# Gantry-hung manipulator for a UAV test rig

**Who needs it, and why**
- Laboratories that develop flying robots with arms. They rehearse handling tasks under a gantry that imitates the aircraft, before they risk a flight.

**Product**
- A modular manipulator: three-axis torso, seven-axis left arm, four-drive hand.
- A right arm may follow later on the same torso.
- Premium product; performance comes before cost. 20 a year.

**Performance**
- Payload: 5 kg held in the hand at full stretch, in any torso attitude.
- Reach: at least 700 mm from the shoulder's sideways-swing axis to the fingertips.
- Torso: turns at least 130° and tilts at least 40° each way.
- Every torso and arm joint: at least 50°/s under load.
- The hand holds a ribbed PVC suction hose, 58 mm outside, to lift, push and twist it.
- 500 hours of loaded running before overhaul.

**Size and mass**
- At most 17 kg without payload.
- Shoulder axis at most 750 mm below the gantry's face.

**Fits into**
- Gantry: four M8 slot nuts on a 110 mm square.
- Supply: 48 V DC, 380 W, through the rig's stop relay; M12 power and Ethernet leads.

**Use and safety**
- Indoors, dry, normal workshop dust.
- No loose leads outside that could catch on the work.
- The bus never exceeds 60 V DC.
- After an emergency stop, a loaded arm should stay where it is.
- One person changes an arm within ten minutes, without opening a housing or unplugging a lead.

**Maker**
- A robotics firm with its own turning, milling, grinding, printing, sheet-metal and electronics work, and regular suppliers of castings, forgings, mouldings, gears, spark erosion, motors and bearings.

**Design reasoning**

**What five kilograms does at arm's length**

I start with the torques, because they size everything else. I set the links at 280 mm from shoulder roll to elbow, 173 to wrist pitch and 66 to wrist roll. The hose lies 168 mm further on, so the payload hangs 687 mm from shoulder roll: 49 N × 0.687 m = 34 N m. I estimate 5.5 kg of arm beyond that axis, centred 0.385 m out, which adds 21 N m. Shoulder roll must therefore hold 55 N m, and so must shoulder pitch when the arm reaches forward.

The torso is worse off. Rolled 45° with the arm level, it has the payload 1.04 m out (51 N m) and the arm 0.74 m out (40 N m). Shoulder, block and tube add about 12 by estimate, so torso roll needs 103 N m. Torso pitch has a slightly shorter lever, 1.01 m with the torso rolled 28° as well.

I could keep the arm light by putting its motors in the torso and driving the joints by belts. But 60 N m on a 60 mm pulley is a 2 kN belt pull, and the belts for elbow and wrist would have to cross the shoulder's three axes. I put a drive in every joint instead, and accept its weight.

**One drive, ten times**

At 20 machines a year, ten different drives would be ten small batches. One design makes 200 drives. It has two motor lengths and two output stages; torso pitch and roll get the stage that is 5 mm wider.

The frameless 50 mm motor gives 0.25 N m with an 8 mm stack, or 0.42 with 14 mm. To reach 55 N m I need about 300:1. Planetary gears alone would take three or four stages. In a 46 mm ring at 5:1 the last would put about 650 N on each tooth contact of its three planets. That wants teeth of roughly module 0.8 and 10 mm width, with the other stages still in front of it. A cycloidal stage gives 64:1 in the 10.4 mm between the housing's end wall and the pin support. One 5:1 planetary stage before it makes 320:1, or 360:1 in the wide version.

At an estimated 70% efficiency:
- Short motor: 0.25 × 320 × 0.7 = 56 N m, for shoulder roll, shoulder yaw and the three wrist joints.
- Long motor, narrow stage: the motor could give 94, but I limit the stage to 60, for torso yaw, shoulder pitch and elbow.
- Long motor, wide stage: 0.42 × 360 × 0.7 = 106, limited to 105, for torso pitch and roll.

Peaks are 90 and 130 N m for seconds. Two opposed discs cancel each other's tooth forces on the cam. Discs, rings and cams are hardened bearing steel, with the teeth wire-eroded after grinding, since the flanks have only 0.005 mm of play. A thinned band in each front housing carries strain gauges, so every joint measures its torque.

**Hinges, tubes and the top bearing**

Hinge drives sit in yokes that hold them on both sides, with an acetal bush in the far ring. Axial drives sit in round sockets. Every drive's rim is a 58 mm spigot held by five radial M3 screws, and tubes and yokes join on the same diameter with rows of seven; a missing screw clocks each joint. Tubes are 63.5 mm outside, a stock size. In the wrist, the outputs of pitch and roll are one piece, back to back, which keeps the two axes 66 mm apart.

Inside a drive the two slim output bearings stand 19.3 mm apart, centre to centre. In shoulder pitch they take about 62 N m of tilt, or 3.2 kN each as a couple. Under torso yaw it would be over 100 N m, so more than 5 kN each, with the whole machine hanging from them. There I use a 35 × 95 × 15 mm crossed-roller ring on a column round the drive. The drive then passes only torque, through four dowels. Torso pitch and roll see about as much tilt on their slim bearings. The bush in the far ring has play and helps only once they give, so their rating must be checked against more than 5 kN each before release, and the bearings tested.

The narrowest joints in the load path are the necks of three hinges, 23 mm across with four M4 screws; the torso's is loaded most. At 100 N m the outer pair carries about 2.6 kN each, or 290 MPa on the thread's 8.8 mm². The screws' preload must still be shown to keep the neck closed.

Castings would need a pattern for each yoke, sleeve and block, for 20 to 60 of each a year, and their bores would still be machined. I turn and mill from bar and billet: 7075 for housings, sleeves and yokes, 6061 for tubes, block and caps.

**The bus goes through the middle**

To keep leads inside, each drive has a hollow steel shaft with a 5 mm bore. Doubled 48 V and ground wires, a CAN pair and three sensor wires pass through it, fixed by a bonded sleeve. They take up the joint's turn in a spiral behind the position board. Four axial joints have hard stops at ±171°, so they can't wind up their wires. A hub board in the shoulder block fuses each arm, and its chopper burns what the drives feed back.

**An arm that slides off**

Each end of the shoulder block has a socket plate with a T-slot, open upward. The arm's blade is lowered into a 3° taper, two M3 screws draw it tight from below, and a third locks it. A bolted flange would be simpler, but one person would have to hold a 7 kg arm while fitting a ring of screws; here the slot guides it and carries it. From a slot open downward the arm would drop when the last screw comes out; in this one its own weight seats it. Spring contacts sunk in the socket's floor meet the blade's contact plate. The spare socket carries a capped blank, with a ridge that keeps chips from falling through the slot onto the live contacts.

**A hand for a hose**

Driving every phalanx would take nine actuators of 52 g instead of three. The extra 312 g, 0.7 m out, asks 2.1 N m of shoulder roll, which has only about 1 to spare. So one actuator turns each digit, a crossed link curls the middle phalanx, and the tip is sprung. A fourth swings the thumb. At 1.2 N m a finger presses 50 N at its first pad, 24 mm out. The thumb, which opposes both fingers, can answer with 50 N at its own first pad, so at a friction of 0.5 the pads could hold about 50 N along the hose. But the thumb's half of that, 25 N at 60 mm from the swing axis, asks 1.5 N m of a swing drive that has 1.2. It holds 20 N, and the whole grip 45.

**Building and servicing it**

Each front housing gets its gears and stator first. The cycloidal stage goes in from the rear, then rotor and controller from the front. Axial drives and torso pitch are built aside and go in whole; the other hinge drives are built in their yokes. Modules join from the gantry down, with the bus plugged at each. The hinges' caps and covers go on once all is wired. To reach a hinge's boards again, three M2 screws open a cap, or four M2.5 a cover at torso roll; an axial drive must be parted at its radial screws.

**Against the brief**

- Payload 5 kg: missed by the hand's grip along the hose, as below; in the arm, to be tested. On paper the rated torques just suffice, before brakes add weight. Shoulder roll has 56 for 55 N m, torso roll 105 for 103. These rest on estimated masses and efficiency. A load out at the fingertips would need about 60 at shoulder roll, which only the peak covers.
- Reach: met, 792 mm; a shorter upper arm must still leave 700.
- Torso range: met, ±150° for 130° and ±45° for 40°.
- Speed: met joint by joint, 63 to 93°/s for 50. A long motor at full load and speed gives 167 W, so 380 W feeds about two; the host must share the power out.
- Hose grip: missed; 45 N along the hose is less than the 49 N of 5 kg. A slip would drop it, and so may an emergency stop, which cuts the hand's power too. The thumb needs a 2.4 N m actuator, to answer both fingers' 100 N and hold 100 N along the hose; its share, 50 N along the hose and 60 mm from the swing axis, asks 3 N m of the swing instead of 1.2. All four drives need gears or brakes that hold without power. Which actuators can do this, and what room they take in palm and thumb, is still to be worked out. Pushing and twisting aren't shown: the buyer must say what force and torque they take.
- 500 hours: to be tested. I estimate 800 for the wide stage's rollers at rated torque and full speed, and 3000 for the narrow one. The wires in the spirals are wearing parts.
- Mass: met without brakes. The budget is 12.8 kg; counting the top bearing, its column and the wide stages I expect about 14.7, against 17. Whether brakes and stronger hand drives stay within the other 2.3 is to be checked.
- Height: met, 638 of the 750 mm allowed from gantry face to shoulder axis.
- Gantry holes: met, four of 9 mm on a 110 mm square.
- M12 leads: met, with a power inlet and an Ethernet socket.
- Supply: 48 V fits; that the host keeps the draw within 380 W is to be tested.
- No loose leads: met; all wiring below the gantry adapter runs inside.
- Dust: to be tested; an O-ring closes the gap between each drive's housing and its turning sleeve.
- Under 60 V: to be tested; the chopper is set to keep the bus below 56.
- Stays put after a stop: missed. A relay shorts each winding, and a loaded arm creeps down at an estimated 2 to 4°/s. There is 2.6 mm between winding and controller, so a brake would lengthen every joint. Still, each joint below torso yaw needs one that closes when the power goes. A shorter upper arm and torso must make up for the weight of brakes and stronger hand drives, which is still to be worked out; the model still has both at their present length.
- Arm change: missed. It takes three screws and no plug, but a 3° taper locks itself at any friction above 0.05, so once drawn tight the blade won't lift out by hand. The socket needs a jacking screw, which isn't in the model yet; with it, the ten minutes are to be tested.
- Right arm: the socket and its fused supply are there. Two loaded arms stretched forward would ask 109 N m of torso pitch even with the torso upright, above its 105. They must share the payload and keep the torso near upright.

Two more weak spots remain. Backlash of about 9 arcminutes at shoulder roll is 2 mm at the fingertips. And the hard stops are no buffers: after a hit at speed, the lug and rear bearing need inspection, and whether the aluminium lug survives it must be calculated before release.

The model that follows still has the weak thumb, digits that may let go and joints without brakes. I won't release it until all of these are changed, since each can bring an arm or its load down on someone.

design.py (build123d, millimetres) builds the pieces and their assembly, and ends with product, the parts list, where each made piece names the folder of its shop programs. Its other words: bodies: what moves as one, the first standing still; joins: how the copies of a body hold; joints: a tree, each at 0 in the pose drawn; flexible: thin and springy; stops: copies that meet at the end of a range; loops: pins that close a linkage; couples: gears, screws, belts and cables; springs: their two ends; order: each copy with the way it comes from, and how far; show: about six seconds of the product at work; stands: false if it is held, hung or bolted down; mounted: what a wall, door or bench holds; prop: only held or worked on; yearly: how many are made in a year; spec: the ratings, loads, sizes and flows of such a product; drives: what moves each axis; tools: tool points with their payload; harnesses: wires and cables with their ends, holds and runs, cut to length. Part 1 of 4:

FILE: design.py
"""Modular manipulator of a UAV test rig: three-axis torso, seven-axis left arm, four-drive hand."""
from math import acos, atan2, cos, degrees, pi, radians, sin, sqrt, tan

from build123d import *


# ---------------------------------------------------------------- skeleton
SHOULDER_HEIGHT = 583
SHOULDER_WIDTH = 175  # torso axis to shoulder roll
UPPER_ARM = 280
FOREARM = 173
WRIST_SPAN = 66
TORSO_LENGTH = 328  # shoulder axis to torso roll
GIMBAL_SPAN = 84  # torso roll to torso pitch
TUBE_D = 63.5
POSE = {"shoulder pitch": -55, "shoulder roll": 43, "shoulder yaw": -78, "elbow": 87, "wrist yaw": -8, "wrist pitch": 43, "wrist roll": 4}

# ---------------------------------------------------------------- fits
SLIP, SPIGOT_PLAY = 0.04, 0.05  # come off a shaft and a spigot
GEAR_PRESS, SLEEVE_PRESS = 0.06, 0.06  # go onto pressed rings
DOWEL_PRESS, BEARING_PRESS = 0.03, 0.01  # go onto the seats of bought parts
FINE_FIT = 0.02  # ground in reamed, tight or loose
LEAD = 0.4  # lead-in chamfer
GAP = 0.5  # between links
CLEAR = {2: 2.2, 2.5: 2.9, 3: 3.4, 4: 4.5, 5: 5.5, 8: 9}
PITCH = {2: 0.4, 2.5: 0.45, 3: 0.5, 4: 0.7, 5: 0.8}

# ---------------------------------------------------------------- the drive in all ten joints; z runs from motor to output
LONG = 6  # what the long motor adds at the front
WIDE = 5  # what the output stage of torso pitch and roll adds across
SPIGOT_D, ROOM_D = 58, 50  # the face between all modules
FRONT_Z, RIM_Z = -33, -23.5  # the front housing's rim
RIM_LENGTH = RIM_Z - FRONT_Z
RADIAL_ANGLES = (0, 60, 120, 240, 300)  # the missing sixth screw clocks the joint
RADIAL_SEAT_R = 31.5
RIM_SCREW_R = 27
CAP_ANGLES, EAR_ANGLES, CAP_THREAD = (100, 220, 340), (40, 160, 280), 4.8
BUS_ANGLE, PHASE_ANGLE, GAUGE_ANGLE = 180, 90, 260
NOTCH_W, BUS_NOTCH_Z = 6.4, RIM_Z - 2
FLEX_T, FLEX_TAIL_W, AMPLIFIER = 0.2, 3, (1.6, 5, 3)
FLEX_GROOVE_R, FLEX_GROOVE_CORNER = 26.6, 1.6  # the torque flex's tail lies in a groove outside the rim, which stays a closed ring
BODY_D, BODY_END_Z = 54, -7.5
GAUGE_BAND = (50.6, 53, 4)  # the thin wall behind the rim that the torque gauges read: bore, outside, length
SEAL_D, SEAL_BORE, SEAL_CORD, SEAL_Z, SEAL_GROOVE_W = 52.5, 55, 1.5, -11.5, 2
STATOR_D, STATOR_BORE, STACK, WINDING, STACK_END_Z = 50, 35, 8, 4, -14.2
WINDING_D, WINDING_BORE, WINDING_ROOM_D = 46.8, 37.6, 48.8
ROTOR_D, ROTOR_BORE, MAGNET_OVERHANG = 33.8, 26, 2
SLOTS, POLES = 18, 20
LEAD_R = 21.2  # where phase leads and Hall pins leave the winding
HALL_PINS, HALL_PITCH = 5, 1.27
MODULE, SUN_TEETH, PLANET_TEETH, PLANETS, BACKLASH = 0.4, 24, 36, 3, 0.04
RING_TEETH = SUN_TEETH + 2 * PLANET_TEETH
PLANET_R = MODULE * (SUN_TEETH + PLANET_TEETH) / 2
FIRST_RATIO = 1 + RING_TEETH / SUN_TEETH
GEAR_Z, GEAR_W, RING_GEAR_D, CARRIER_ROOM_D = -9.2, 3.8, 42, 39.6
SUN_HUB_D, SUN_BORE, SUN_HUB_LENGTH, ROTOR_END_Z = 8.5, 7.3, 3.5, -9.5
CARRIER_D, CARRIER_Z, CARRIER_T, CAM_FLATS = 32, -5.2, 2.5, 10.6
PLANET_PIN_D, PLANET_HEAD, PLANET_RECESS, PLANET_FLOAT = 3, (4.6, 0.6), (5, 0.8), 0.1
SHIELD = (29.6, 48.4, 0.5)  # parts the gears from the motor
WALL_Z, WALL_END_Z = -2.4, 3.4  # the front housing's end wall
CYCLOID_TEETH = {0: 64, WIDE: 72}
CYCLOID_R, TOOTH_R, TOOTH_GAP_R, THROW, LOBE_PLAY = 25, 0.7, 0.76, 0.27, 0.005
DISC_T, RING_TEETH_Z, SKIRT_BORE = 5, (3.4, 13.6), 52
KEY_D, KEY_LENGTH, KEY_Z, KEY_ANGLES, KEY_NOTCH_W = 3, 6, 1.4, (240, 300), 3.1  # dowels that key the cycloid ring to its sleeve
PIN_D, PIN_LENGTH, PIN_R, PIN_PLAY = 5, 22, 18.5, 0.03
PIN_HOLE_D, TIE_HOLE_D = PIN_D + 2 * THROW + PIN_PLAY, 5.6
TIE_ANGLES, TIE_SPACER = (0, 120, 240), (3.1, 4.8)
PIN_ANGLES = tuple(a + b for a in TIE_ANGLES for b in (40, 80))
SUPPORT_Z, SUPPORT_BACK_Z, TIE_SEAT_Z = 13.8, 20.8, 16.4
OUTPUT_BEARING = (45, 56, 5)  # slim crossed rollers: bore, outside, width
TORSO_BEARING = (OUTPUT_BEARING[0] + WIDE, OUTPUT_BEARING[1] + WIDE, OUTPUT_BEARING[2])
FRONT_BEARING_Z = -5.5
JOURNAL_NEEDLES, DISC_ROLLERS = (12, 15, 5.8), (18, 28, 5)  # full rows of 28 needles and 14 rollers, DIN 5402
JOURNAL_D, ECCENTRIC_D = JOURNAL_NEEDLES[0] - 0.03, DISC_ROLLERS[0] - 0.01  # pressing closes a race by 0.01, and leaves its needles 0.02
NEEDLE_RACE = (15, 26, 5.8)  # its face also guides the cam and the rollers
SHIM, END_PLAY = (19, 26, 0.2), 0.05  # DIN 988, between the two rows of rollers
DISC_Z = (WALL_END_Z + END_PLAY, SUPPORT_Z - END_PLAY - DISC_T)
ECCENTRIC_Z = (DISC_Z[0], (WALL_END_Z + SUPPORT_Z) / 2, DISC_Z[1] + DISC_T)
STOP_ANGLE, DOG_ANGLE = 171, 8  # an axial joint's end stop, just beyond its range: a dog on the pin support meets a lug under the board seat
LUG_ANGLE = 2 * (180 - STOP_ANGLE) - DOG_ANGLE
LUG_BORE, TRACK_BORE, TRACK_Z, STOP_PLAY = 32, 28.6, 19.7, 0.2  # the lug runs in a track round the support's back
DOG_Z, LUG_Z = SUPPORT_BACK_Z + GAP - STOP_PLAY, TRACK_Z + STOP_PLAY
SEAT_KEY_Z, SEAT_KEY_ANGLES = 20.6, (150, 330)  # dowels that key the board seat to its sleeve
CAM_BORE, CAM_END_Z = 8, SUPPORT_Z + NEEDLE_RACE[2]
ROTOR_BEARING = (6, 13, 5)  # 686
ROTOR_BEARING_Z = -13.6
SHAFT_D, SHAFT_BORE, SHAFT_FRONT_Z, SHAFT_SHOULDER_Z, SHAFT_END_Z = 7, 5, -26.6, CAM_END_Z + 0.2, 23.8
LINER_BORE, COLLAR_D = 3.6, 8
MAGNET = (8, 12, 3)
BOARD_T, BOARD_D, BOARD_HOLE_D = 1.2, 49.2, 9
CONTROLLER_Z, POSITION_Z = -28.8, 24.2
SEAT_BORE, SEAT_SCREW_R, SEAT_ANGLES = 39.5, 22, (60, 130, 270)
SLEEVE_D, SLEEVE_END_Z, REAR_Z = 60, 25, 33
AXIAL_END_Z, SPIGOT_LENGTH, SPIGOT_ROW = 37.5, 11.5, 7.5
SPIGOT_ANGLES = (0, 45, 90, 135, 225, 270, 315)  # the missing eighth screw clocks a tube
BUSH_D, CAP_GAP, HUB_WINDOW, HUB_POCKET_R = {0: 60, WIDE: 62}, 0.6, (10, 9), 22

# ---------------------------------------------------------------- hinges; x runs from yoke to neck
DRUM_D, ELBOW_D = 65, 72
YOKE_FACE, ELBOW_FACE = 36, 56
YOKE_THROAT, ELBOW_THROAT = 31, 38
CHEEK_W, CHEEK_BLEND, CHEEK_FLARE = 47, 10, 3.5  # the root of each ring: width, blend, and how far before the drum it flares from the trunk
CAP_T, ELBOW_CAP_T, ELBOW_PLUG_D = 4, 6, 40
CAP_ROOM, PLUG_SEAT_Z = (47.6, 3), 4.2
WRIST_WEB, WRIST_BULGE = 42, 33  # the bulge covers the way for the bus
CAP_SEAL_D = 60
NECK_END, NECK_D, NECK_W = 44, 32, 23
BLADE = (7.6, 26, 3)  # wide, long, high
NECK_SCREWS = (14, 17)
WIRE_WAY_D = 4.5
NECK_WAY = {0: ((28.5, 0, 20.9), 47), WIDE: ((31, 0, 20.3), 51)}
FLARE_END, FLARE_FLOOR, SCOOP_R = 76, 55, 12
AXIAL_LENGTH = AXIAL_END_Z - RIM_Z
UPPER_TUBE = UPPER_ARM - FLARE_END - AXIAL_LENGTH - ELBOW_FACE
TUBE_BORE = TUBE_D - 25.4 / 4  # 1/8 inch wall

# ---------------------------------------------------------------- shoulder block
BLOCK_LENGTH, BLOCK_BACK, BLOCK_TOP, BLOCK_BLEND = 90, 32, 36, 4
BLOCK_POCKET, BLOCK_STEP, POST = (72, 52), 12, (5, 3)
PLATE_T = 2
PLATE_SCREWS = [(x, z) for x in (-41, 0, 41) for z in (-29, 29)]
SERVICE_PITCH, SERVICE_HOLE_D = 58, 9.2
PATCH = (36, 34, 1.5)
SOCKET_T, SOCKET_FLOOR, SOCKET_LIP_Z = 11, 2.5, 7.5
SOCKET_W, SOCKET_UNDERCUT_W, SOCKET_WINDOW = 27, 32, (24, 14)
SOCKET_SCREW_R, SOCKET_ANGLES = 25, [21 * k for k in range(-6, 7)]
SOCKET_TAPER, DRAW_ROOM, BLADE_NOSE = 3, 0.5, 14  # the blade's foot wedges in the undercut before its nose meets the end
DRAW_PITCH, DRAW_SEAT_X, DRAW_Z = 9, 28.3, 5  # two screws draw it down
LOCK_X, LOCK_NOTCH = -2, (5.5, 11.7)  # the safety screw's notch: width and floor
CONTACT_PLATE, CONTACT_X, CONTACT_PITCH = (30, 14, 3), -11, 3
CONTACT_FLOOR, CONTACT_WAY_W, CONTACT_RAMP = 1.5, 15, 0.8  # the live pins lie sunk in the socket's floor, where only the contact plate reaches them
BLANK_END = 21
SHOULDER_END = SHOULDER_WIDTH - YOKE_FACE - AXIAL_LENGTH - LONG - BLOCK_LENGTH / 2
HUB_BOARD, HUB_SCREWS = (64, 46), (25, 20)

# ---------------------------------------------------------------- torso
TORSO_NECK = 12
TORSO_TUBE = TORSO_LENGTH - NECK_END - TORSO_NECK - BLOCK_TOP
TORSO_SPIGOT, TORSO_ROWS, TORSO_ROOM_D = 28, (SPIGOT_ROW, 22.5), 47
GIMBAL_D, GIMBAL_W, GIMBAL_WEB, GIMBAL_HUB_D, ROLL_D = 94, 54, 36, 67, 76
GIMBAL_SIDE = (REAR_Z - FRONT_Z + LONG) / 2
GIMBAL_THROAT = 35
GIMBAL_WAY_ANGLE, TROUGH, TROUGH_X = 36, (28, 22, 7), -34
FLANGE_SCREW_R, FLANGE_SCREWS = 43.5, 12
SIDE_COVER_T, SIDE_COVER_TOP, SIDE_COVER_WALL = 15, 8 - GIMBAL_SPAN, 2.5
SIDE_SCREWS = [(30, 16), (30, -16), (-41, 21), (-41, -21)]
BAR_LOW, BAR_HIGH, BAR_W = 50, 78, 65  # above the pitch axis
BAR_FRONT, BAR_REAR = 49, 33
BAR_SCREWS = (14, 44)
BAR_WAY_D, CHANNEL = 10, (13, 7)
FRONT_ARM_Z, ARM_T, FRONT_ARM_TOP = -49, 12, 96
PITCH_CAP_T = 12
CHANNEL_COVER, CHANNEL_SCREWS = (50, 26), (40, 19)
SLEW_BEARING, SLEW_SCREW_R, SLEW_HEAD_ROOM = (35, 95, 15), (22.5, 41.5), (8, 4.4)  # crossed roller ring RU 66, which carries the robot
SLEW_ANGLES = [22.5 + 45 * k for k in range(8)]
SLEW_Z, LAND_D = BAR_HIGH + 1, 54
YAW_FLANGE, YAW_WAY_D = 9, 14
YAW_FACE = SLEW_Z + SLEW_BEARING[2] + GAP + YAW_FLANGE
YAW_DOWEL_R, YAW_DOWEL_ANGLES = 12.5, (45, 135, 225, 315)
COLUMN_D, COLUMN_BORE, COLUMN_FLANGE = 69, 64.2, 10
COLUMN_LENGTH = GAP + YAW_FLANGE + AXIAL_LENGTH + LONG + RIM_LENGTH
ADAPTER_W, ADAPTER_H, ADAPTER_SCREWS = 96, 38, 78
GANTRY_PLATE, GANTRY_HOLES, GANTRY_BAY = (130, 8), 110, 76  # for M8 slot nuts
BRIDGE = (44, 24, 12)
INLET_PITCH, INLET_Z, INLET_HOLE_D, INLET_TAIL = 32, 31, 16.2, 15

# ---------------------------------------------------------------- hand; x runs to the fingers, z to the thumb, y to the back
PALM_END, PALM_W, PALM_HALF, PALM_FLAT, PALM_CONE = 174, 82, 16, (66, 162), (52, 168)
PALM_SCOOP = ((40, 44), (58, PALM_HALF))
PALM_FLOOR, PALM_WALL = -13, 5
COVER_T, COVER_RIBS = 2, (74, 137, 152)
THUMB_X, THUMB_AXIS, BARREL_D, BARREL_LENGTH = 112, (4, 13), 38, 36
THUMB_REACH, HOOD_LENGTH, HOOD_W = 44, 56, 30
KNUCKLE_D, KNUCKLE_GAP, FINGER_PITCH = 22, 12, 42
TAIL, TAIL_SCREWS = (22, 18, 10), (17, 8)  # the knuckle actuator's mounting tongue
SWING_D, SWING_X = 20, (68, 91)
PHALANX = (42, 24, 25)
FINGER_T, FINGER_W, TONGUE_W, FORK_DEPTH = 14, 20, 12, 8.2
FINGER_PIN_D, FINGER_EYE_D, PIVOT_D, SWING_SHAFT_D = 3, 3.05, 8, 6
OUTPUT_Z, OUTPUT_SCREW_R = -11, 5
LINK_BASE, LINK_EYE, LINK_T = (4, -50), (4.6, 55), 1.5  # radius and angle of the link's two pins
TIP_ANGLE, TIP_YIELD, TIP_FACE, TIP_NOSE_R, TIP_HEEL = 35, 20, 5, 4, 6.8
SPRING_Y, SPRING_X, SPRING_D, SPRING_WIRE, SPRING_FREE = -3.6, (-14.6, -3.6), 4.6, 0.9, 13.2  # the tip yields from 11 to 17 N at its pad
PAD, MIDDLE_PAD, PALM_PAD, HEEL_PAD = (13, 16, 2), (8, 18, 2), (28, 62, 2), (40, 18, 2)
PALM_SEAM, SEAM_CUT = (68, 20), (1.5, 0.6)  # the corner of the line on the palm's inner face; its width and depth
TIP_PAD_LEGS = (12, 1.4)  # along the fingertip, and past its nose
HAND_BOARD, HAND_BOARD_AT, HAND_SCREWS = (26, 56), (147, -10), 38
GRIP = {"index": 50.5, "ring": 49.5, "thumb": 31.5}
HOSE_D, HOSE_BORE, HOSE_PITCH, HOSE_RIBS, HOSE_ABOVE = 58, 50, 8, 54, 168
HOSE_AT, HOSE_TILT = (168, -50), (-6, 2)


# ================================================================ sketches and places
def polar(r, angle, z=0):
    return (r * cos(radians(angle)), r * sin(radians(angle)), z)


def around(r, angles, z=0):
    """Places on a circle, each with its x pointing outward."""
    return [Rot(0, 0, a) * Pos(r, 0, z) for a in angles]


def radial(z, r=RADIAL_SEAT_R, angles=RADIAL_ANGLES):
    """Places of the screws round a spigot, each with its z pointing outward."""
    return [place * Rot(0, 90, 0) for place in around(r, angles, z)]


def spigot_rows(*rows, r=RADIAL_SEAT_R):
    """Places of the screws that hold a tube on its spigot."""
    return [place for z in rows for place in radial(z, r, SPIGOT_ANGLES)]


FLIP = Rot(180, 0, 0)
ALONG_X = Rot(0, 90, 0)


def half_section(*corners):
    """Half of a turned piece, from corners (diameter, z). A third number chamfers the corner, or rounds it if negative."""
    with BuildSketch(Plane.XZ) as half:
        with BuildLine():
            Polyline([(c[0] / 2, c[1]) for c in corners], close=True)
        make_face()
        for d, z, size in (c for c in corners if len(c) == 3):
            corner = half.vertices().sort_by_distance((d / 2, z, 0))[0]
            chamfer(corner, size) if size > 0 else fillet(corner, -size)
    return half.sketch


def ring_section(bore, outside, z0, z1, edge=0.2):
    return half_section((bore, z0, edge), (outside, z0, edge), (outside, z1, edge), (bore, z1, edge))


def rod(d, start, end):
    """The room of a slanted hole."""
    way = Vector(end) - Vector(start)
    return Solid.make_cylinder(d / 2, way.length, Plane(origin=start, z_dir=way))


def countersink(d, depth, above=0.4):
    """Room for an ISO 10642 screw whose head ends at z = 0."""
    head = 2.24 * d
    with BuildPart() as room:
        revolve(half_section((0, above), (head + 2 * above, above), (CLEAR[d], (CLEAR[d] - head) / 2), (CLEAR[d], -depth), (0, -depth)))
    return room.part


def tapped(d, depth):
    """A blind thread below z = 0, with the tap drill's run-on and point."""
    core, bottom = d - PITCH[d], depth + 2 * PITCH[d]
    with BuildPart() as room:
        revolve(half_section((0, 0), (d, 0), (d, -depth), (core, -depth), (core, -bottom), (0, -bottom - core / 2 / tan(radians(70)))))
    return room.part


def reamed(d, depth):
    """A dowel's blind seat below z = 0, with the drill's run-on."""
    drill = round(d - 0.2, 1)
    with BuildPart() as room:
        revolve(half_section((0, 0), (d, 0), (d, -depth), (drill, -depth), (drill, -depth - 0.6), (0, -depth - 0.6)))
    return room.part


def gear_outline(teeth, inner=False, phase=0):
    """Involute teeth, 20 degrees, each flank one arc. For an inner gear it is the outline of the room."""
    pitch = MODULE * teeth / 2
    base = pitch * cos(radians(20))
    root, tip = (pitch - 0.9 * MODULE, pitch + 1.25 * MODULE) if inner else (pitch - 1.25 * MODULE, pitch + MODULE)
    thickness = pi * MODULE / 2 + (BACKLASH if inner else -BACKLASH)
    involute = lambda r: tan(acos(min(base / r, 1))) - acos(min(base / r, 1))
    half = lambda r: degrees(thickness / 2 / pitch + involute(pitch) - involute(r))
    edges = []
    for k in range(teeth):
        a = phase + 360 * k / teeth
        rise = [polar(r, a - half(r)) for r in (root, pitch, tip)]
        fall = [polar(r, a + half(r)) for r in (tip, pitch, root)]
        edges += [Edge.make_three_point_arc(*rise), Edge.make_line(rise[2], fall[0]), Edge.make_three_point_arc(*fall),
                  Edge.make_line(fall[2], polar(root, a + 360 / teeth - half(root)))]
    return Face(Wire(edges))


def lobe_point(t, wide):
    """The disc's edge: the path of a ring tooth, less the tooth's radius and the play."""
    n, r = CYCLOID_TEETH[wide], CYCLOID_R + wide / 2
    path = Vector(r * cos(t) - THROW * cos(n * t), r * sin(t) - THROW * sin(n * t))
    normal = Vector(r * cos(t) - n * THROW * cos(n * t), r * sin(t) - n * THROW * sin(n * t)).normalized()
    return path - normal * (TOOTH_R + LOBE_PLAY)


def disc_outline(wide):
    """Each lobe is four arcs: root, flank, crest, flank. They stand a quarter lobe off the pin holes, so that a disc turned over suits the opposite eccentric."""
    lobes = CYCLOID_TEETH[wide] - 1
    spans = ((-0.08, 0, 0.08), (0.08, 0.14, 0.24), (0.24, 0.5, 0.76), (0.76, 0.86, 0.92))
    arcs = [Edge.make_three_point_arc(*(lobe_point((k + f) * 2 * pi / lobes, wide) for f in span)) for k in range(lobes) for span in spans]
    return Face(Wire(arcs)).rotate(Axis.Z, 90 / lobes)


def cycloid_ring_outline(wide):
    """Round teeth, joined by round gaps that touch them."""
    r, step, reach = CYCLOID_R + wide / 2, 360 / CYCLOID_TEETH[wide], TOOTH_R + TOOTH_GAP_R
    along, across, _ = polar(r, step / 2)
    gap = along - sqrt(reach ** 2 - across ** 2)
    meet = lambda tooth, side: (Vector(polar(r, tooth)) * TOOTH_GAP_R + Vector(polar(gap, tooth + side * step / 2)) * TOOTH_R) / reach
    edges = []
    for a in (k * step for k in range(CYCLOID_TEETH[wide])):
        edges += [Edge.make_three_point_arc(meet(a, -1), polar(r - TOOTH_R, a), meet(a, 1)),
                  Edge.make_three_point_arc(meet(a, 1), polar(gap + TOOTH_GAP_R, a + step / 2), meet(a + step, -1))]
    return Face(Wire(edges))


def sector(angle):
    """So many degrees about +x, out to beyond a drive."""
    with BuildSketch() as wedge:
        Polygon((0, 0), polar(ROOM_D, -angle / 2)[:2], polar(ROOM_D, angle / 2)[:2], align=None)
    return wedge.sketch


def eye_outline(d, width, length, blend):
    """A round eye with a bar toward +x, blended into it."""
    with BuildSketch() as eye:
        Circle(d / 2)
        Rectangle(length, width, align=(Align.MIN, Align.CENTER))
        fillet([v for v in eye.vertices() if 0 < v.X < d / 2], blend)
    return eye.sketch


# ================================================================ standard parts
HEADS = {2: (3.8, 1.5), 2.5: (4.5, 2), 3: (5.5, 2.5), 4: (7, 3), 5: (8.5, 4)}  # ISO 4762: head, key


def make_cap_screw(d, length):
    head, key = HEADS[d]
    with BuildPart() as screw:
        revolve(half_section((0, d), (head, d, 0.07 * d), (head, 0), (d, 0), (d, -length, 0.12 * d), (0, -length)))
        with BuildSketch(Plane.XY.offset(d)):
            RegularPolygon(key / 2, 6, major_radius=False)
        extrude(amount=-0.55 * d, mode=Mode.SUBTRACT)
    return screw.part


def make_countersunk_screw(d, length):
    with BuildPart() as screw:
        revolve(half_section((0, 0), (2.24 * d, 0), (d, -0.62 * d), (d, -length, 0.1 * d), (0, -length)))
        with BuildSketch():
            RegularPolygon(d / 3, 6, major_radius=False)
        extrude(amount=-0.44 * d, mode=Mode.SUBTRACT)
    return screw.part


def make_set_screw(d, length):
    with BuildPart() as screw:
        revolve(half_section((0, 0), (d, 0), (d, -length, 0.12 * d), (0, -length)))
        with BuildSketch():
            RegularPolygon(d / 4, 6, major_radius=False)
        extrude(amount=-2, mode=Mode.SUBTRACT)
    return screw.part


def make_dowel(d, length):
    with BuildPart() as dowel:
        revolve(half_section((0, 0), (d, 0, d / 10), (d, length, d / 10), (0, length)))
    return dowel.part


def make_o_ring(bore, cord):
    with BuildPart() as ring:
        Torus((bore + cord) / 2, cord / 2)
    return ring.part


def make_bearing_ring(size, outer):
    bore, outside, width = size
    land, lip = bore + (outside - bore) * 0.32, outside - (outside - bore) * 0.3
    with BuildPart() as ring:
        if outer:
            revolve(half_section((land + 0.1, 0.3), (lip, 0.3), (lip, 0), (outside, 0, 0.3), (outside, width, 0.3), (lip, width), (lip, width - 0.3), (land + 0.1, width - 0.3)))
        else:
            revolve(half_section((bore, 0, 0.3), (land, 0), (land, width), (bore, width, 0.3)))
    return ring.part


def make_slewing_ring(outer):
    with BuildPart() as ring:
        add(make_bearing_ring(SLEW_BEARING, outer))
        with Locations([p * FLIP for p in around(SLEW_SCREW_R[outer], SLEW_ANGLES)]):
            CounterBoreHole(CLEAR[4] / 2, SLEW_HEAD_ROOM[0] / 2, SLEW_HEAD_ROOM[1]) if outer else Hole(4 / 2)
    return ring.part


def make_ring(size):
    bore, outside, width = size
    with BuildPart() as ring:
        revolve(ring_section(bore, outside, 0, width, min(0.2, width / 4)))
    return ring.part


# ================================================================ the drive
def make_stator_stack(extra=0):
    with BuildPart() as stack:
        with BuildSketch(Plane.XY.offset(STACK_END_Z)):
            Circle(STATOR_D / 2)
            Circle(STATOR_BORE / 2, mode=Mode.SUBTRACT)
            with PolarLocations(STATOR_BORE / 2, SLOTS):
                Rectangle(2.4, 1.2, mode=Mode.SUBTRACT)
        extrude(amount=-STACK - extra)
    return stack.part


def make_end_winding():
    with BuildPart() as winding:
        revolve(ring_section(WINDING_BORE, WINDING_D, 0, WINDING, 0.8))
    return winding.part


def make_rotor_magnets(extra=0):
    with BuildPart() as rotor:
        with BuildSketch(Plane.XY.offset(STACK_END_Z + MAGNET_OVERHANG)):
            Circle(ROTOR_D / 2)
            Circle(ROTOR_BORE / 2, mode=Mode.SUBTRACT)
            with PolarLocations(ROTOR_D / 2, POLES):
                Rectangle(4, 0.5, mode=Mode.SUBTRACT)
        extrude(amount=-STACK - extra - 2 * MAGNET_OVERHANG)
    return rotor.part


def make_hall_board():
    """The motor's rotor-sensing board: it lies on the winding, and its pins reach through the controller."""
    face = Plane.XY.offset(STACK_END_Z - STACK - WINDING)
    with BuildPart() as board:
        with BuildSketch(face):
            Circle(WINDING_D / 2)
            Circle(STATOR_BORE / 2 + 0.2, mode=Mode.SUBTRACT)
            Polygon((0, 0), polar(40, -30)[:2], polar(40, 30)[:2], align=None, mode=Mode.INTERSECT)
        extrude(amount=-0.8)
        with BuildSketch(face):
            with Locations(around(STATOR_BORE / 2 + 0.7, (-12, 0, 12))):
                Rectangle(0.9, 2.8)
        extrude(amount=WINDING - 0.4)
        with BuildSketch(face):
            with Locations((LEAD_R, 0)), GridLocations(0, HALL_PITCH, 1, HALL_PINS):
                Circle(0.28)
        extrude(amount=-4.4)
    return board.part


def make_torque_flex():
    """A strip bonded round the gauge band. Its four shear gauges stand 90 degrees apart in one bridge, which cancels cross force, bending and warmth.
    Its tail is bonded in the rim's groove, and its amplifier potted in the notch."""
    r = GAUGE_BAND[1] / 2
    with BuildPart() as flex:
        with BuildSketch(Plane.XY.offset(RIM_Z + GAP)):
            Circle(r + FLEX_T)
            Circle(r, mode=Mode.SUBTRACT)
            with Locations((-r, 0)):
                Rectangle(2, 2, mode=Mode.SUBTRACT)
        extrude(amount=GAUGE_BAND[2] - 2 * GAP)
        with Locations((FLEX_GROOVE_R, 0, CONTROLLER_Z)):
            Box(FLEX_T, FLEX_TAIL_W, RIM_Z + 2 * GAP - CONTROLLER_Z, align=(Align.MIN, Align.CENTER, Align.MIN))
            Box(*AMPLIFIER, align=(Align.CENTER, Align.CENTER, Align.MAX))
    return flex.part


def make_front_housing(extra=0, wide=0):
    front, rim, pins = FRONT_Z - extra, RIM_Z - extra, PIN_R + wide / 2
    seat, bore, stator = OUTPUT_BEARING[0] + wide + BEARING_PRESS, NEEDLE_RACE[1], STATOR_D + 0.05
    groove, band = (SEAL_Z - SEAL_GROOVE_W / 2, SEAL_Z + SEAL_GROOVE_W / 2), rim + GAUGE_BAND[2]
    with BuildPart() as housing:
        revolve(half_section(
            (stator, front, LEAD), (SPIGOT_D - SPIGOT_PLAY, front, LEAD), (SPIGOT_D - SPIGOT_PLAY, rim, LEAD), (GAUGE_BAND[1], rim), (GAUGE_BAND[1], band), (BODY_D, band),
            (BODY_D, groove[0]), (SEAL_D, groove[0]), (SEAL_D, groove[1]), (BODY_D, groove[1]), (BODY_D, BODY_END_Z, LEAD),
            (seat + 2.4, BODY_END_Z), (seat + 2.4, FRONT_BEARING_Z), (seat, FRONT_BEARING_Z), (seat, WALL_END_Z, LEAD),
            (bore, WALL_END_Z, LEAD), (bore, WALL_Z), (CARRIER_ROOM_D, WALL_Z), (CARRIER_ROOM_D, GEAR_Z + GEAR_W),
            (RING_GEAR_D, GEAR_Z + GEAR_W), (RING_GEAR_D, ROTOR_END_Z, 0.3), (WINDING_ROOM_D, ROTOR_END_Z), (WINDING_ROOM_D, STACK_END_Z), (stator, STACK_END_Z),
            (stator, band), (GAUGE_BAND[0], band), (GAUGE_BAND[0], rim), (stator, rim)))
        for angles, floor in (((*EAR_ANGLES, GAUGE_ANGLE), CONTROLLER_Z), ((BUS_ANGLE,), BUS_NOTCH_Z)):
            with Locations(around(RIM_SCREW_R, angles, floor - extra)):
                Box(7, NOTCH_W, RIM_LENGTH + 1, align=(Align.CENTER, Align.CENTER, Align.MAX), mode=Mode.SUBTRACT)
        with BuildSketch(Plane.XY.offset(rim)), Locations(around(FLEX_GROOVE_R, (GAUGE_ANGLE,))):
            RectangleRounded(NOTCH_W, NOTCH_W, FLEX_GROOVE_CORNER, align=(Align.MIN, Align.CENTER))
        extrude(amount=-RIM_LENGTH, mode=Mode.SUBTRACT)
        with Locations(radial(rim - RIM_LENGTH / 2, RIM_SCREW_R)):
            Cylinder(3 / 2, 6, mode=Mode.SUBTRACT)
        with Locations([p * FLIP for p in around(RIM_SCREW_R, CAP_ANGLES, front)]):
            add(tapped(2, CAP_THREAD), mode=Mode.SUBTRACT)
        with Locations([p * FLIP for p in around(RIM_SCREW_R, EAR_ANGLES, CONTROLLER_Z - extra)]):
            add(tapped(2, 3.5), mode=Mode.SUBTRACT)
        with Locations(around(pins, PIN_ANGLES, WALL_END_Z)):
            add(reamed(PIN_D - FINE_FIT, WALL_END_Z - WALL_Z), mode=Mode.SUBTRACT)
        with Locations(around(pins, TIE_ANGLES, WALL_END_Z)):
            add(tapped(3, WALL_END_Z - WALL_Z + 2 * PITCH[3]), mode=Mode.SUBTRACT)
    return housing.part


def make_long_front_housing():
    return make_front_housing(LONG)


def make_torso_front_housing():
    return make_front_housing(LONG, WIDE)


def make_gear_shield():
    with BuildPart() as shield:
        with BuildSketch():
            Circle(SHIELD[1] / 2)
            Circle(SHIELD[0] / 2, mode=Mode.SUBTRACT)
        extrude(amount=SHIELD[2])
    return shield.part


def make_rotor_hub(extra=0):
    front, shoulder = STACK_END_Z - STACK - extra - MAGNET_OVERHANG, STACK_END_Z + MAGNET_OVERHANG
    sun, bore = ROTOR_END_Z - SUN_HUB_LENGTH, ROTOR_BEARING[1] - BEARING_PRESS
    with BuildPart() as hub:
        revolve(half_section(
            (bore, front, LEAD), (ROTOR_BORE - SLIP, front, LEAD), (ROTOR_BORE - SLIP, shoulder), (29, shoulder), (29, ROTOR_END_Z, LEAD),
            (SUN_HUB_D, ROTOR_END_Z, 0.3), (SUN_HUB_D, sun), (11.6, sun), (11.6, ROTOR_BEARING_Z), (bore, ROTOR_BEARING_Z)))
    return hub.part


def make_long_rotor_hub():
    return make_rotor_hub(LONG)


def sun_blank():
    tip, hub, front = MODULE * (SUN_TEETH + 2), SUN_HUB_D + 0.03, ROTOR_END_Z - SUN_HUB_LENGTH
    return half_section((SUN_BORE, front), (hub, front, 0.2), (hub, ROTOR_END_Z), (tip, ROTOR_END_Z), (tip, GEAR_Z + GEAR_W), (SUN_BORE, GEAR_Z + GEAR_W))


def make_sun_gear():
    with BuildPart() as sun:
        revolve(sun_blank())
        extrude(gear_outline(SUN_TEETH), amount=20, both=True, mode=Mode.INTERSECT)
    return sun.part


def make_planet_gear():
    with BuildPart() as planet:
        extrude(gear_outline(PLANET_TEETH), amount=GEAR_W)
        with Locations(FLIP):
            CounterBoreHole((PLANET_PIN_D + SLIP) / 2, PLANET_RECESS[0] / 2, PLANET_RECESS[1])
    return planet.part


PLANET_PIN_Z = (GEAR_Z + PLANET_RECESS[1] - PLANET_FLOAT, CARRIER_Z + CARRIER_T)


def planet_pin_blank(stock=0):
    (head, tip), d = PLANET_PIN_Z, PLANET_PIN_D + 2 * stock
    return half_section((0, head - PLANET_HEAD[1]), (PLANET_HEAD[0], head - PLANET_HEAD[1]), (PLANET_HEAD[0], head), (d, head), (d, tip, 0.2 + stock), (0, tip))


def make_planet_pin():
    """Pressed in flush with the carrier's back; its head keeps the planet off the rotor."""
    with BuildPart() as pin:
        revolve(planet_pin_blank())
    return pin.part


def ring_gear_blank():
    bore, outside = MODULE * (RING_TEETH - 1.8) - 0.2, RING_GEAR_D + GEAR_PRESS
    return half_section((bore, GEAR_Z), (outside, GEAR_Z, 0.2), (outside, GEAR_Z + GEAR_W, LEAD), (bore, GEAR_Z + GEAR_W))


def make_ring_gear():
    with BuildPart() as ring:
        revolve(ring_gear_blank())
        extrude(gear_outline(RING_TEETH, inner=True, phase=180 / RING_TEETH), amount=20, both=True, mode=Mode.SUBTRACT)
    return ring.part


def cam_end_outline(play=0):
    with BuildSketch() as end:
        Circle((JOURNAL_NEEDLES[0] + play) / 2)
        Rectangle(CARRIER_D, CAM_FLATS + play, mode=Mode.INTERSECT)
    return end.sketch


def make_planet_carrier():
    with BuildPart() as carrier:
        revolve(half_section((10, CARRIER_Z), (CARRIER_D, CARRIER_Z, 0.3), (CARRIER_D, CARRIER_Z + CARRIER_T, 0.3), (10, CARRIER_Z + CARRIER_T)))
        extrude(cam_end_outline(SLIP), amount=10, both=True, mode=Mode.SUBTRACT)
        with PolarLocations(PLANET_R, PLANETS):
            Hole((PLANET_PIN_D - DOWEL_PRESS) / 2)
    return carrier.part


def make_cam():
    with BuildPart() as cam:
        revolve(ring_section(CAM_BORE, JOURNAL_D, CARRIER_Z, CAM_END_Z, 0.3))
        for throw, start, stop in zip((THROW, -THROW), ECCENTRIC_Z, ECCENTRIC_Z[1:]):  # opposed, so that the two discs' tooth forces cancel
            with BuildSketch(Plane.XY.offset(start)):
                with Locations((throw, 0)):
                    Circle(ECCENTRIC_D / 2)
                Circle(CAM_BORE / 2, mode=Mode.SUBTRACT)
            extrude(amount=stop - start)
        with BuildSketch(Plane.XY.offset(CARRIER_Z)):
            with GridLocations(0, CAM_FLATS + 2, 1, 2):
                Rectangle(JOURNAL_NEEDLES[0], 2)
        extrude(amount=CARRIER_T, mode=Mode.SUBTRACT)
    return cam.part


def needle_race_blank(stock=0):
    bore, outside, width = NEEDLE_RACE
    return ring_section(bore - 2 * stock, outside + DOWEL_PRESS + 2 * stock, -stock, width + stock, 0.2 + 2 * stock)


def make_needle_race():
    with BuildPart() as race:
        revolve(needle_race_blank())
    return race.part


def make_cycloid_disc(wide=0):
    with BuildPart() as disc:
        extrude(disc_outline(wide), amount=DISC_T)
        Hole(DISC_ROLLERS[1] / 2)
        with Locations(around(PIN_R + wide / 2, PIN_ANGLES)):
            Hole(PIN_HOLE_D / 2)
        with Locations(around(PIN_R + wide / 2, TIE_ANGLES)):
            Hole(TIE_HOLE_D / 2)
    return disc.part


def make_torso_cycloid_disc():
    return make_cycloid_disc(WIDE)


SKIRT_Z = FRONT_BEARING_Z + OUTPUT_BEARING[2]


def cycloid_ring_blank(wide, stock=0):
    bore, outside, skirt = 2 * (CYCLOID_R - TOOTH_R) + wide - 0.4, OUTPUT_BEARING[1] + wide - FINE_FIT + 2 * stock, SKIRT_BORE + wide
    (front, rear), start, stop = RING_TEETH_Z, SKIRT_Z - stock, SUPPORT_Z + stock
    return half_section((bore, front), (skirt, front), (skirt, start), (outside, start, LEAD + 2 * stock), (outside, stop, 0.2 + 2 * stock), (skirt, stop), (skirt, rear), (bore, rear))


def make_cycloid_ring(wide=0):
    """It also spaces the output bearings: its faces are ground to the measured stack of their inner rings, for 0.01 of preload."""
    with BuildPart() as ring:
        revolve(cycloid_ring_blank(wide))
        extrude(cycloid_ring_outline(wide), amount=20, both=True, mode=Mode.SUBTRACT)
        with BuildSketch(*[Plane(p) for p in radial(0, (SKIRT_BORE + wide) / 2 - 1, KEY_ANGLES)]):
            SlotCenterToCenter(2 * KEY_Z, KEY_NOTCH_W)
        extrude(amount=KEY_LENGTH, mode=Mode.SUBTRACT)
    return ring.part


def make_torso_cycloid_ring():
    return make_cycloid_ring(WIDE)


def pin_support_blank(wide, stock=0):
    seat, bore, way = OUTPUT_BEARING[0] + wide + BEARING_PRESS + 2 * stock, NEEDLE_RACE[1] - 2 * stock, ROTOR_BEARING[0] - FINE_FIT - 2 * stock
    shoulder, flange, recess, boss = SUPPORT_Z + OUTPUT_BEARING[2], OUTPUT_BEARING[0] + wide + 2.4, NEEDLE_RACE[0] + 1, MAGNET[0] - SLIP
    back = [(flange, SUPPORT_BACK_Z, 1.2), (boss, SUPPORT_BACK_Z)] if wide else [(flange, DOG_Z), (boss, DOG_Z)]
    return half_section(
        (bore, SUPPORT_Z, LEAD + stock), (seat, SUPPORT_Z, LEAD + stock), (seat, shoulder), (flange, shoulder),
        *back, (boss, SHAFT_END_Z, 0.3), (way, SHAFT_END_Z), (way, SHAFT_SHOULDER_Z),
        (recess, SHAFT_SHOULDER_Z), (recess, CAM_END_Z), (bore, CAM_END_Z))


def make_pin_support(wide=0):
    with BuildPart() as support:
        revolve(pin_support_blank(wide))
        with Locations(around(PIN_R + wide / 2, PIN_ANGLES, SUPPORT_BACK_Z)):
            Hole((PIN_D + FINE_FIT) / 2)
        with Locations(around(PIN_R + wide / 2, TIE_ANGLES, SUPPORT_BACK_Z)):
            CounterBoreHole(CLEAR[3] / 2, 3, SUPPORT_BACK_Z - TIE_SEAT_Z)
        if not wide:
            with BuildSketch(Plane.XY.offset(TRACK_Z)) as track:
                Circle(ROOM_D / 2)
                Circle(TRACK_BORE / 2, mode=Mode.SUBTRACT)
                add(sector(DOG_ANGLE), rotation=180, mode=Mode.SUBTRACT)
                fillet(track.vertices().filter_by_position(Axis.X, -LUG_BORE / 2, 0), 1.55)
            extrude(amount=DOG_Z - TRACK_Z, mode=Mode.SUBTRACT)
            with BuildSketch(Plane.XY.offset(SUPPORT_BACK_Z)):
                Circle(LUG_BORE / 2 - STOP_PLAY)
                Circle((MAGNET[0] - SLIP) / 2, mode=Mode.SUBTRACT)
            extrude(amount=DOG_Z - SUPPORT_BACK_Z, mode=Mode.SUBTRACT)
    return support.part


def make_torso_pin_support():
    return make_pin_support(WIDE)


def make_tie_spacer():
    """The tie screws tighten onto these; the three of a drive are ground to length together."""
    with BuildPart() as spacer:
        with BuildSketch():
            Circle(TIE_SPACER[1] / 2)
            Circle(TIE_SPACER[0] / 2, mode=Mode.SUBTRACT)
        extrude(amount=SUPPORT_Z - WALL_END_Z)
    return spacer.part


def wire_shaft_blank(stock=0):
    seat, edge = ROTOR_BEARING[0] + 2 * stock, 0.2 + stock
    return half_section((SHAFT_BORE, SHAFT_FRONT_Z), (seat, SHAFT_FRONT_Z, edge), (seat, ROTOR_BEARING_Z), (SHAFT_D, ROTOR_BEARING_Z),
                        (SHAFT_D, SHAFT_SHOULDER_Z), (seat, SHAFT_SHOULDER_Z), (seat, SHAFT_END_Z, edge), (SHAFT_BORE, SHAFT_END_Z))


def make_wire_shaft():
    """Carries the rotor, and the bus through the joint."""
    with BuildPart() as shaft:
        revolve(wire_shaft_blank())
    return shaft.part


def make_shaft_liner():
    """Shrunk onto the wires and bonded into the shaft with them, so that nothing turns or rubs in the bore."""
    with BuildPart() as liner:
        revolve(ring_section(LINER_BORE, SHAFT_BORE - 0.2, SHAFT_FRONT_Z - 0.2, SHAFT_END_Z + 0.2, 0.1))
    return liner.part


def make_rotor_collar():
    with BuildPart() as collar:
        revolve(ring_section(ROTOR_BEARING[0] - FINE_FIT, COLLAR_D, SHAFT_FRONT_Z, ROTOR_BEARING_Z - 2 * ROTOR_BEARING[2]))
    return collar.part


def seat_blank(back, wide=0):
    """Pressed into the sleeve behind the bearings; the position board lies on its ledge."""
    foot, ledge = SUPPORT_Z + OUTPUT_BEARING[2], SUPPORT_BACK_Z + GAP
    return half_section((SEAT_BORE, ledge), (ROOM_D + wide, ledge), (ROOM_D + wide, foot), (OUTPUT_BEARING[1] + wide + SLEEVE_PRESS, foot, LEAD), *back, (SEAT_BORE, POSITION_Z))


def make_board_seat():
    """Its lug meets the dog flat on flat, and two keys take that torque to the sleeve. The board goes on either way round."""
    with BuildPart() as ring:
        revolve(seat_blank([(OUTPUT_BEARING[1] + SLEEVE_PRESS, POSITION_Z, 0.2)]))
        with BuildSketch(Plane.XY.offset(LUG_Z)):
            Circle(ROOM_D / 2)
            Circle(LUG_BORE / 2, mode=Mode.SUBTRACT)
        extrude(amount=POSITION_Z - LEAD - LUG_Z)  # it stays clear of the board's tracks
        with BuildSketch(Plane.XY.offset(LUG_Z)) as track:
            Circle(ROOM_D / 2)
            add(sector(LUG_ANGLE), mode=Mode.SUBTRACT)
            fillet(track.vertices().group_by(Axis.X)[-1], 1.05)
        extrude(amount=SUPPORT_BACK_Z + GAP - LUG_Z, mode=Mode.SUBTRACT)
        with BuildSketch(Plane.XY.offset(SEAT_KEY_Z + KEY_NOTCH_W / 2)), Locations(around(OUTPUT_BEARING[1] / 2, SEAT_KEY_ANGLES)):
            SlotCenterToCenter(KEY_LENGTH, KEY_NOTCH_W)
        extrude(amount=-KEY_LENGTH, mode=Mode.SUBTRACT)
        with Locations(around(SEAT_SCREW_R, [a + turn for a in SEAT_ANGLES for turn in (0, 180)], POSITION_Z)):
            Hole(2 / 2)
    return ring.part


def make_rear_hub(wide=0):
    """A hinge's board seat, which runs on as the hub that turns in the yoke. Its window for the bus lies wholly inside the sleeve."""
    foot, top, hub = SUPPORT_Z + OUTPUT_BEARING[2], REAR_Z + CAP_GAP, SPIGOT_D - 0.2
    with BuildPart() as ring:
        revolve(seat_blank([(OUTPUT_BEARING[1] + wide + SLEEVE_PRESS, SLEEVE_END_Z), (hub, SLEEVE_END_Z), (hub, top, LEAD), (ROOM_D, top, LEAD), (ROOM_D, POSITION_Z)], wide))
        with Locations(around(SEAT_SCREW_R, SEAT_ANGLES, POSITION_Z)):
            Hole(2 / 2)
        with Locations(around(RIM_SCREW_R, [-a for a in CAP_ANGLES], top)):
            add(tapped(2, CAP_THREAD), mode=Mode.SUBTRACT)
        with Locations((ROOM_D / 2, 0, foot)):
            Box(14, HUB_WINDOW[0], POSITION_Z - foot, align=(Align.CENTER, Align.CENTER, Align.MIN), mode=Mode.SUBTRACT)
        with Locations((HUB_POCKET_R, 0, foot)):
            Cylinder(HUB_WINDOW[0] / 2, HUB_WINDOW[1], align=(Align.CENTER, Align.CENTER, Align.MIN), mode=Mode.SUBTRACT)
    return ring.part


def make_torso_rear_hub():
    return make_rear_hub(WIDE)


def make_steady_bush(wide=0):
    with BuildPart() as bush:
        revolve(ring_section(SPIGOT_D, BUSH_D[wide] + 0.08, SLEEVE_END_Z + GAP, REAR_Z))
    return bush.part


def make_torso_steady_bush():
    return make_steady_bush(WIDE)


def make_controller_board():
    """Seen from its plug side, which faces away from the drive: its angles count the other way."""
    ears = [-a for a in EAR_ANGLES]
    with BuildPart() as board:
        with BuildSketch() as outline:
            Circle(BOARD_D / 2)
            with Locations(around(RIM_SCREW_R - 2.2, ears)):
                RectangleRounded(8, NOTCH_W - 0.8, 1.5)
            with Locations(around(BOARD_D / 2, (-BUS_ANGLE, -PHASE_ANGLE))):
                RectangleRounded(10, 8, 1.5, mode=Mode.SUBTRACT)
            Circle(BOARD_HOLE_D / 2, mode=Mode.SUBTRACT)
        extrude(amount=BOARD_T)
        with Locations(around(RIM_SCREW_R, ears)):
            Hole(CLEAR[2] / 2)
        with Locations((LEAD_R, 0)), GridLocations(0, HALL_PITCH, 1, HALL_PINS):
            Hole(0.65 / 2)
    return board.part


def make_position_board():
    with BuildPart() as board:
        with BuildSketch():
            Circle(BOARD_D / 2)
            with Locations((BOARD_D / 2, 0)):
                RectangleRounded(15, 10, 1.5, mode=Mode.SUBTRACT)
            Circle(BOARD_HOLE_D / 2, mode=Mode.SUBTRACT)
        extrude(amount=BOARD_T)
        with Locations(around(SEAT_SCREW_R, SEAT_ANGLES)):
            Hole(CLEAR[2] / 2)
    return board.part


# ================================================================ hinges and tubes
def yoke_spigot(extra=0):
    """Place of a yoke's spigot: its origin in the face, z pointing into the yoke."""
    return Pos(-(ELBOW_FACE if extra else YOKE_FACE), 0, -extra / 2) * ALONG_X


def yoke_way(extra=0):
    """Ends of the hole that takes the bus from the spigot's hollow to the controller."""
    return ((-48, 0, -23), (-25, 0, -36)) if extra else ((-40, 0, -22), (-25, 0, -30.2))


def make_yoke(extra=0):
    drum, face, throat = (ELBOW_D, ELBOW_FACE, ELBOW_THROAT) if extra else (DRUM_D, YOKE_FACE, YOKE_THROAT)
    front, rim, rear, root = FRONT_Z - extra, RIM_Z - extra, SLEEVE_END_Z + GAP, face - drum / 2 - CHEEK_FLARE
    swell = [(TUBE_D, 3, -7), (TUBE_D + extra, 15)] if extra else []
    with BuildPart() as trunk:
        revolve(half_section((0, face - throat - 3), (ROOM_D, face - throat - 3), (ROOM_D, -SPIGOT_LENGTH, LEAD), (SPIGOT_D - SPIGOT_PLAY, -SPIGOT_LENGTH, LEAD),
                             (SPIGOT_D - SPIGOT_PLAY, 0), (TUBE_D, 0), *swell, (TUBE_D + extra, face - 18), (0, face - 18)))
        with Locations(spigot_rows(-SPIGOT_ROW, r=RIM_SCREW_R)):
            Cylinder(3 / 2, 6, mode=Mode.SUBTRACT)
    with BuildPart() as flare:
        revolve(half_section((0, face - throat), (ROOM_D, face - throat), (TUBE_D + extra, root), (TUBE_D + extra + 4 * drum, root + 2 * drum), (0, root + 2 * drum)))
    with BuildPart() as yoke:
        extrude(Plane.XY.offset(front) * Rot(0, 0, 180) * eye_outline(drum, CHEEK_W, face, CHEEK_BLEND), amount=REAR_Z - front)
        add(yoke_spigot(extra) * flare.part, mode=Mode.INTERSECT)
        add(yoke_spigot(extra) * trunk.part)
        with Locations((-throat, 0, rim)):
            Box(2 * drum, 2 * drum, rear - rim, align=(Align.MIN, Align.CENTER, Align.MIN), mode=Mode.SUBTRACT)
        revolve(half_section((0, front), (SPIGOT_D + 2 * LEAD, front), (SPIGOT_D, front + LEAD), (SPIGOT_D, 0), (BUSH_D[0], 0),
                             (BUSH_D[0], REAR_Z - 0.2), (BUSH_D[0] + 0.4, REAR_Z), (0, REAR_Z)), mode=Mode.SUBTRACT)
        with Locations(radial(rim - RIM_LENGTH / 2, RADIAL_SEAT_R + (4 if extra else 0))):
            add(countersink(3, 8, 1.1), mode=Mode.SUBTRACT)
        add(rod(WIRE_WAY_D, *yoke_way(extra)), mode=Mode.SUBTRACT)
    return yoke.part


def make_elbow_yoke():
    return make_yoke(LONG)


def sleeve_room(front, end=SLEEVE_END_Z, wide=0):
    """The bore of every output: the seal runs before its shoulder, and two bearings and the cycloid ring sit behind it."""
    seat = OUTPUT_BEARING[1] + wide
    with BuildPart() as room:
        revolve(half_section((0, front), (SEAL_BORE + 1.6, front), (SEAL_BORE, front + 0.8), (SEAL_BORE, BODY_END_Z + GAP), (seat - 3, BODY_END_Z + GAP),
                             (seat - 3, FRONT_BEARING_Z), (seat, FRONT_BEARING_Z), (seat, end - LEAD), (seat + 2 * LEAD, end), (0, end)))
        with Locations(radial(KEY_Z, seat / 2, KEY_ANGLES)):
            Cylinder((KEY_D - DOWEL_PRESS) / 2, GIMBAL_D - seat + 2)
    return room.part


def neck_way(length, wide=0):
    """A point on the slanted hole that takes the bus from the position board into the neck."""
    start, angle = NECK_WAY[wide]
    return Vector(start) + Vector(cos(radians(angle)), 0, -sin(radians(angle))) * length


def neck_face(extra=0):
    return Pos(NECK_END, 0, -extra / 2) * ALONG_X

def make_hinge_sleeve(extra=0, wide=0):
    d, front = SLEEVE_D + extra, RIM_Z - extra + GAP
    with BuildPart() as taper:
        revolve(half_section((0, 0), (NECK_D, 0), (NECK_D, -4.5, -6), (56 + extra, d / 2 - NECK_END), (2 * d, d / 2 - NECK_END), (2 * d, -2 * d), (0, -2 * d)))
    with BuildPart() as sleeve:
        extrude(Plane.XY.offset(front) * eye_outline(d, NECK_W, NECK_END, 7), amount=SLEEVE_END_Z - front)
        add(neck_face(extra) * taper.part, mode=Mode.INTERSECT)
        add(sleeve_room(front, wide=wide), mode=Mode.SUBTRACT)
        with BuildSketch(Plane(neck_face(extra))):
            SlotOverall(BLADE[1], BLADE[0])
        extrude(amount=-BLADE[2] - GAP, mode=Mode.SUBTRACT)
        with Locations(neck_face(extra)), GridLocations(NECK_SCREWS[1], NECK_SCREWS[0], 2, 2):
            add(tapped(4, 10.2), mode=Mode.SUBTRACT)
        add(rod(WIRE_WAY_D, neck_way(-8, wide), neck_way(26, wide)), mode=Mode.SUBTRACT)
    return sleeve.part


def make_long_hinge_sleeve():
    return make_hinge_sleeve(LONG)


def make_torso_hinge_sleeve():
    return make_hinge_sleeve(LONG, WIDE)


WRIST_ROLL_PLACE = Pos(WRIST_SPAN, 0, 0) * Rot(-90, 0, 180)  # mounted backwards, its neck toward wrist pitch
WRIST_WAY = (neck_way(0), (WRIST_ROLL_PLACE * Pos(neck_way(0))).position)


def wrist_way(part):
    return WRIST_WAY[0] + (WRIST_WAY[1] - WRIST_WAY[0]) * part


def make_wrist_cross():
    """The outputs of wrist pitch and wrist roll, back to back."""
    front, (x, y, _) = RIM_Z + GAP, polar(SLEEVE_D / 2, degrees(acos(SLEEVE_D / 2 / WRIST_BULGE)))
    with BuildPart() as web:
        for place in (Location(), WRIST_ROLL_PLACE):
            extrude(Plane(place) * eye_outline(SLEEVE_D, WRIST_WEB, WRIST_SPAN, 7), amount=SLEEVE_D, both=True, mode=Mode.INTERSECT if web.part else Mode.ADD)
        with Locations((WRIST_SPAN / 2, 0, 0)):
            Box(WRIST_SPAN - 38, SLEEVE_D, SLEEVE_D, mode=Mode.INTERSECT)
    with BuildPart() as cross:
        add(web.part)
        for place in (Location(), WRIST_ROLL_PLACE):
            with BuildSketch(Plane(place).offset(front)):
                Circle(SLEEVE_D / 2)
            extrude(amount=SLEEVE_END_Z - front)
            with BuildSketch(Plane(place).offset(WRIST_WEB / 2)) as bulge:
                Polygon((x, -y), (WRIST_BULGE, 0), (x, y), align=None)
                fillet(bulge.vertices().sort_by(Axis.X)[-1], 8)
            extrude(amount=SLEEVE_END_Z - WRIST_WEB / 2)
            add(place * sleeve_room(front), mode=Mode.SUBTRACT)
        add(rod(WIRE_WAY_D, wrist_way(-0.5), wrist_way(1.5)), mode=Mode.SUBTRACT)
    return cross.part


def make_axial_sleeve(extra=0):
    front, floor = RIM_Z - extra + GAP, AXIAL_END_Z - SPIGOT_LENGTH - 0.3
    with BuildPart() as sleeve:
        revolve(half_section((0, front), (TUBE_D, front, LEAD), (TUBE_D, AXIAL_END_Z, 0.2), (SPIGOT_D, AXIAL_END_Z, LEAD), (SPIGOT_D, floor), (0, floor)))
        add(sleeve_room(front, floor), mode=Mode.SUBTRACT)
        with Locations(radial(SEAT_KEY_Z, SLEEVE_D / 2, SEAT_KEY_ANGLES)):
            Cylinder((KEY_D - DOWEL_PRESS) / 2, KEY_LENGTH, mode=Mode.SUBTRACT)
        with Locations(spigot_rows(AXIAL_END_Z - SPIGOT_ROW)):
            add(countersink(3, 4), mode=Mode.SUBTRACT)
    return sleeve.part


def make_long_axial_sleeve():
    return make_axial_sleeve(LONG)


def make_upper_arm_tube():  # this one parts behind its drive, so that fingers reach the position board
    with BuildPart() as tube:
        revolve(half_section((ROOM_D, -SPIGOT_LENGTH, LEAD), (SPIGOT_D - SPIGOT_PLAY, -SPIGOT_LENGTH, LEAD), (SPIGOT_D - SPIGOT_PLAY, 0), (TUBE_D, 0, 0.2),
                             (TUBE_D, UPPER_TUBE, 0.2), (SPIGOT_D, UPPER_TUBE, LEAD), (SPIGOT_D, 7), (ROOM_D, 3)))
        with Locations(spigot_rows(-SPIGOT_ROW, r=RIM_SCREW_R)):
            Cylinder(3 / 2, 6, mode=Mode.SUBTRACT)
        with Locations(spigot_rows(UPPER_TUBE - SPIGOT_ROW)):
            add(countersink(3, 4), mode=Mode.SUBTRACT)
    return tube.part


def make_flared_connector():
    """Its blade sits in a hinge's neck, and its bell holds the front of an axial drive."""
    end, floor = FLARE_END - NECK_END, FLARE_FLOOR - NECK_END
    seat = end - RIM_LENGTH
    with BuildPart() as connector:
        revolve(half_section((0, 0), (NECK_D, 0), (NECK_D, 7.5, -14), (TUBE_D, 21, -3), (TUBE_D, end, LEAD), (SPIGOT_D, end, LEAD), (SPIGOT_D, seat),
                             (ROOM_D, seat), (ROOM_D, 18.5), (33, floor), (0, floor)))
        with BuildSketch(Plane.YZ):  # scoops that carry on the neck's flats
            with GridLocations(NECK_W + 2 * SCOOP_R, 0, 2, 1):
                Circle(SCOOP_R)
        extrude(amount=TUBE_D, both=True, mode=Mode.SUBTRACT)
        with BuildSketch():
            SlotOverall(BLADE[1] - 0.06, BLADE[0] - 0.06)
        extrude(amount=-BLADE[2])
        with BuildSketch():
            SlotOverall(BLADE[1] - 3, BLADE[0] - 3)
        extrude(amount=floor, both=True, mode=Mode.SUBTRACT)
        with GridLocations(NECK_SCREWS[1], NECK_SCREWS[0], 2, 2):
            Hole(CLEAR[4] / 2)
        with Locations(radial(end - RIM_LENGTH / 2)):
            add(countersink(3, 4), mode=Mode.SUBTRACT)
    return connector.part


def make_end_cap(d=DRUM_D, height=CAP_T, edge=2, plug=0):
    groove, room = (CAP_SEAL_D - 0.5, CAP_SEAL_D + 3.7), CAP_ROOM[1] if plug else max(CAP_ROOM[1], height - 2)
    middle = [(plug, height, 0.3), (plug, PLUG_SEAT_Z), (plug - 4, PLUG_SEAT_Z), (plug - 4, room)] if plug else [(0, height), (0, room)]
    with BuildPart() as cap:
        revolve(half_section((CAP_ROOM[0], room), (CAP_ROOM[0], -0.8), (ROOM_D - 0.1, -0.8, 0.2), (ROOM_D - 0.1, 0), (d, 0), (d, height, -edge), *middle))
        with BuildSketch():
            Circle(groove[1] / 2)
            Circle(groove[0] / 2, mode=Mode.SUBTRACT)
        extrude(amount=1.1, mode=Mode.SUBTRACT)
        with Locations(around(RIM_SCREW_R, [-a for a in CAP_ANGLES], height - 0.1)):
            add(countersink(2, height), mode=Mode.SUBTRACT)
    return cap.part


def make_elbow_cap():
    return make_end_cap(ELBOW_D, ELBOW_CAP_T, 4, ELBOW_PLUG_D)


def make_elbow_plug():
    with BuildPart() as plug:
        revolve(half_section((0, PLUG_SEAT_Z), (ELBOW_PLUG_D - 0.1, PLUG_SEAT_Z), (ELBOW_PLUG_D - 0.1, ELBOW_CAP_T, 0.3), (0, ELBOW_CAP_T)))
    return plug.part
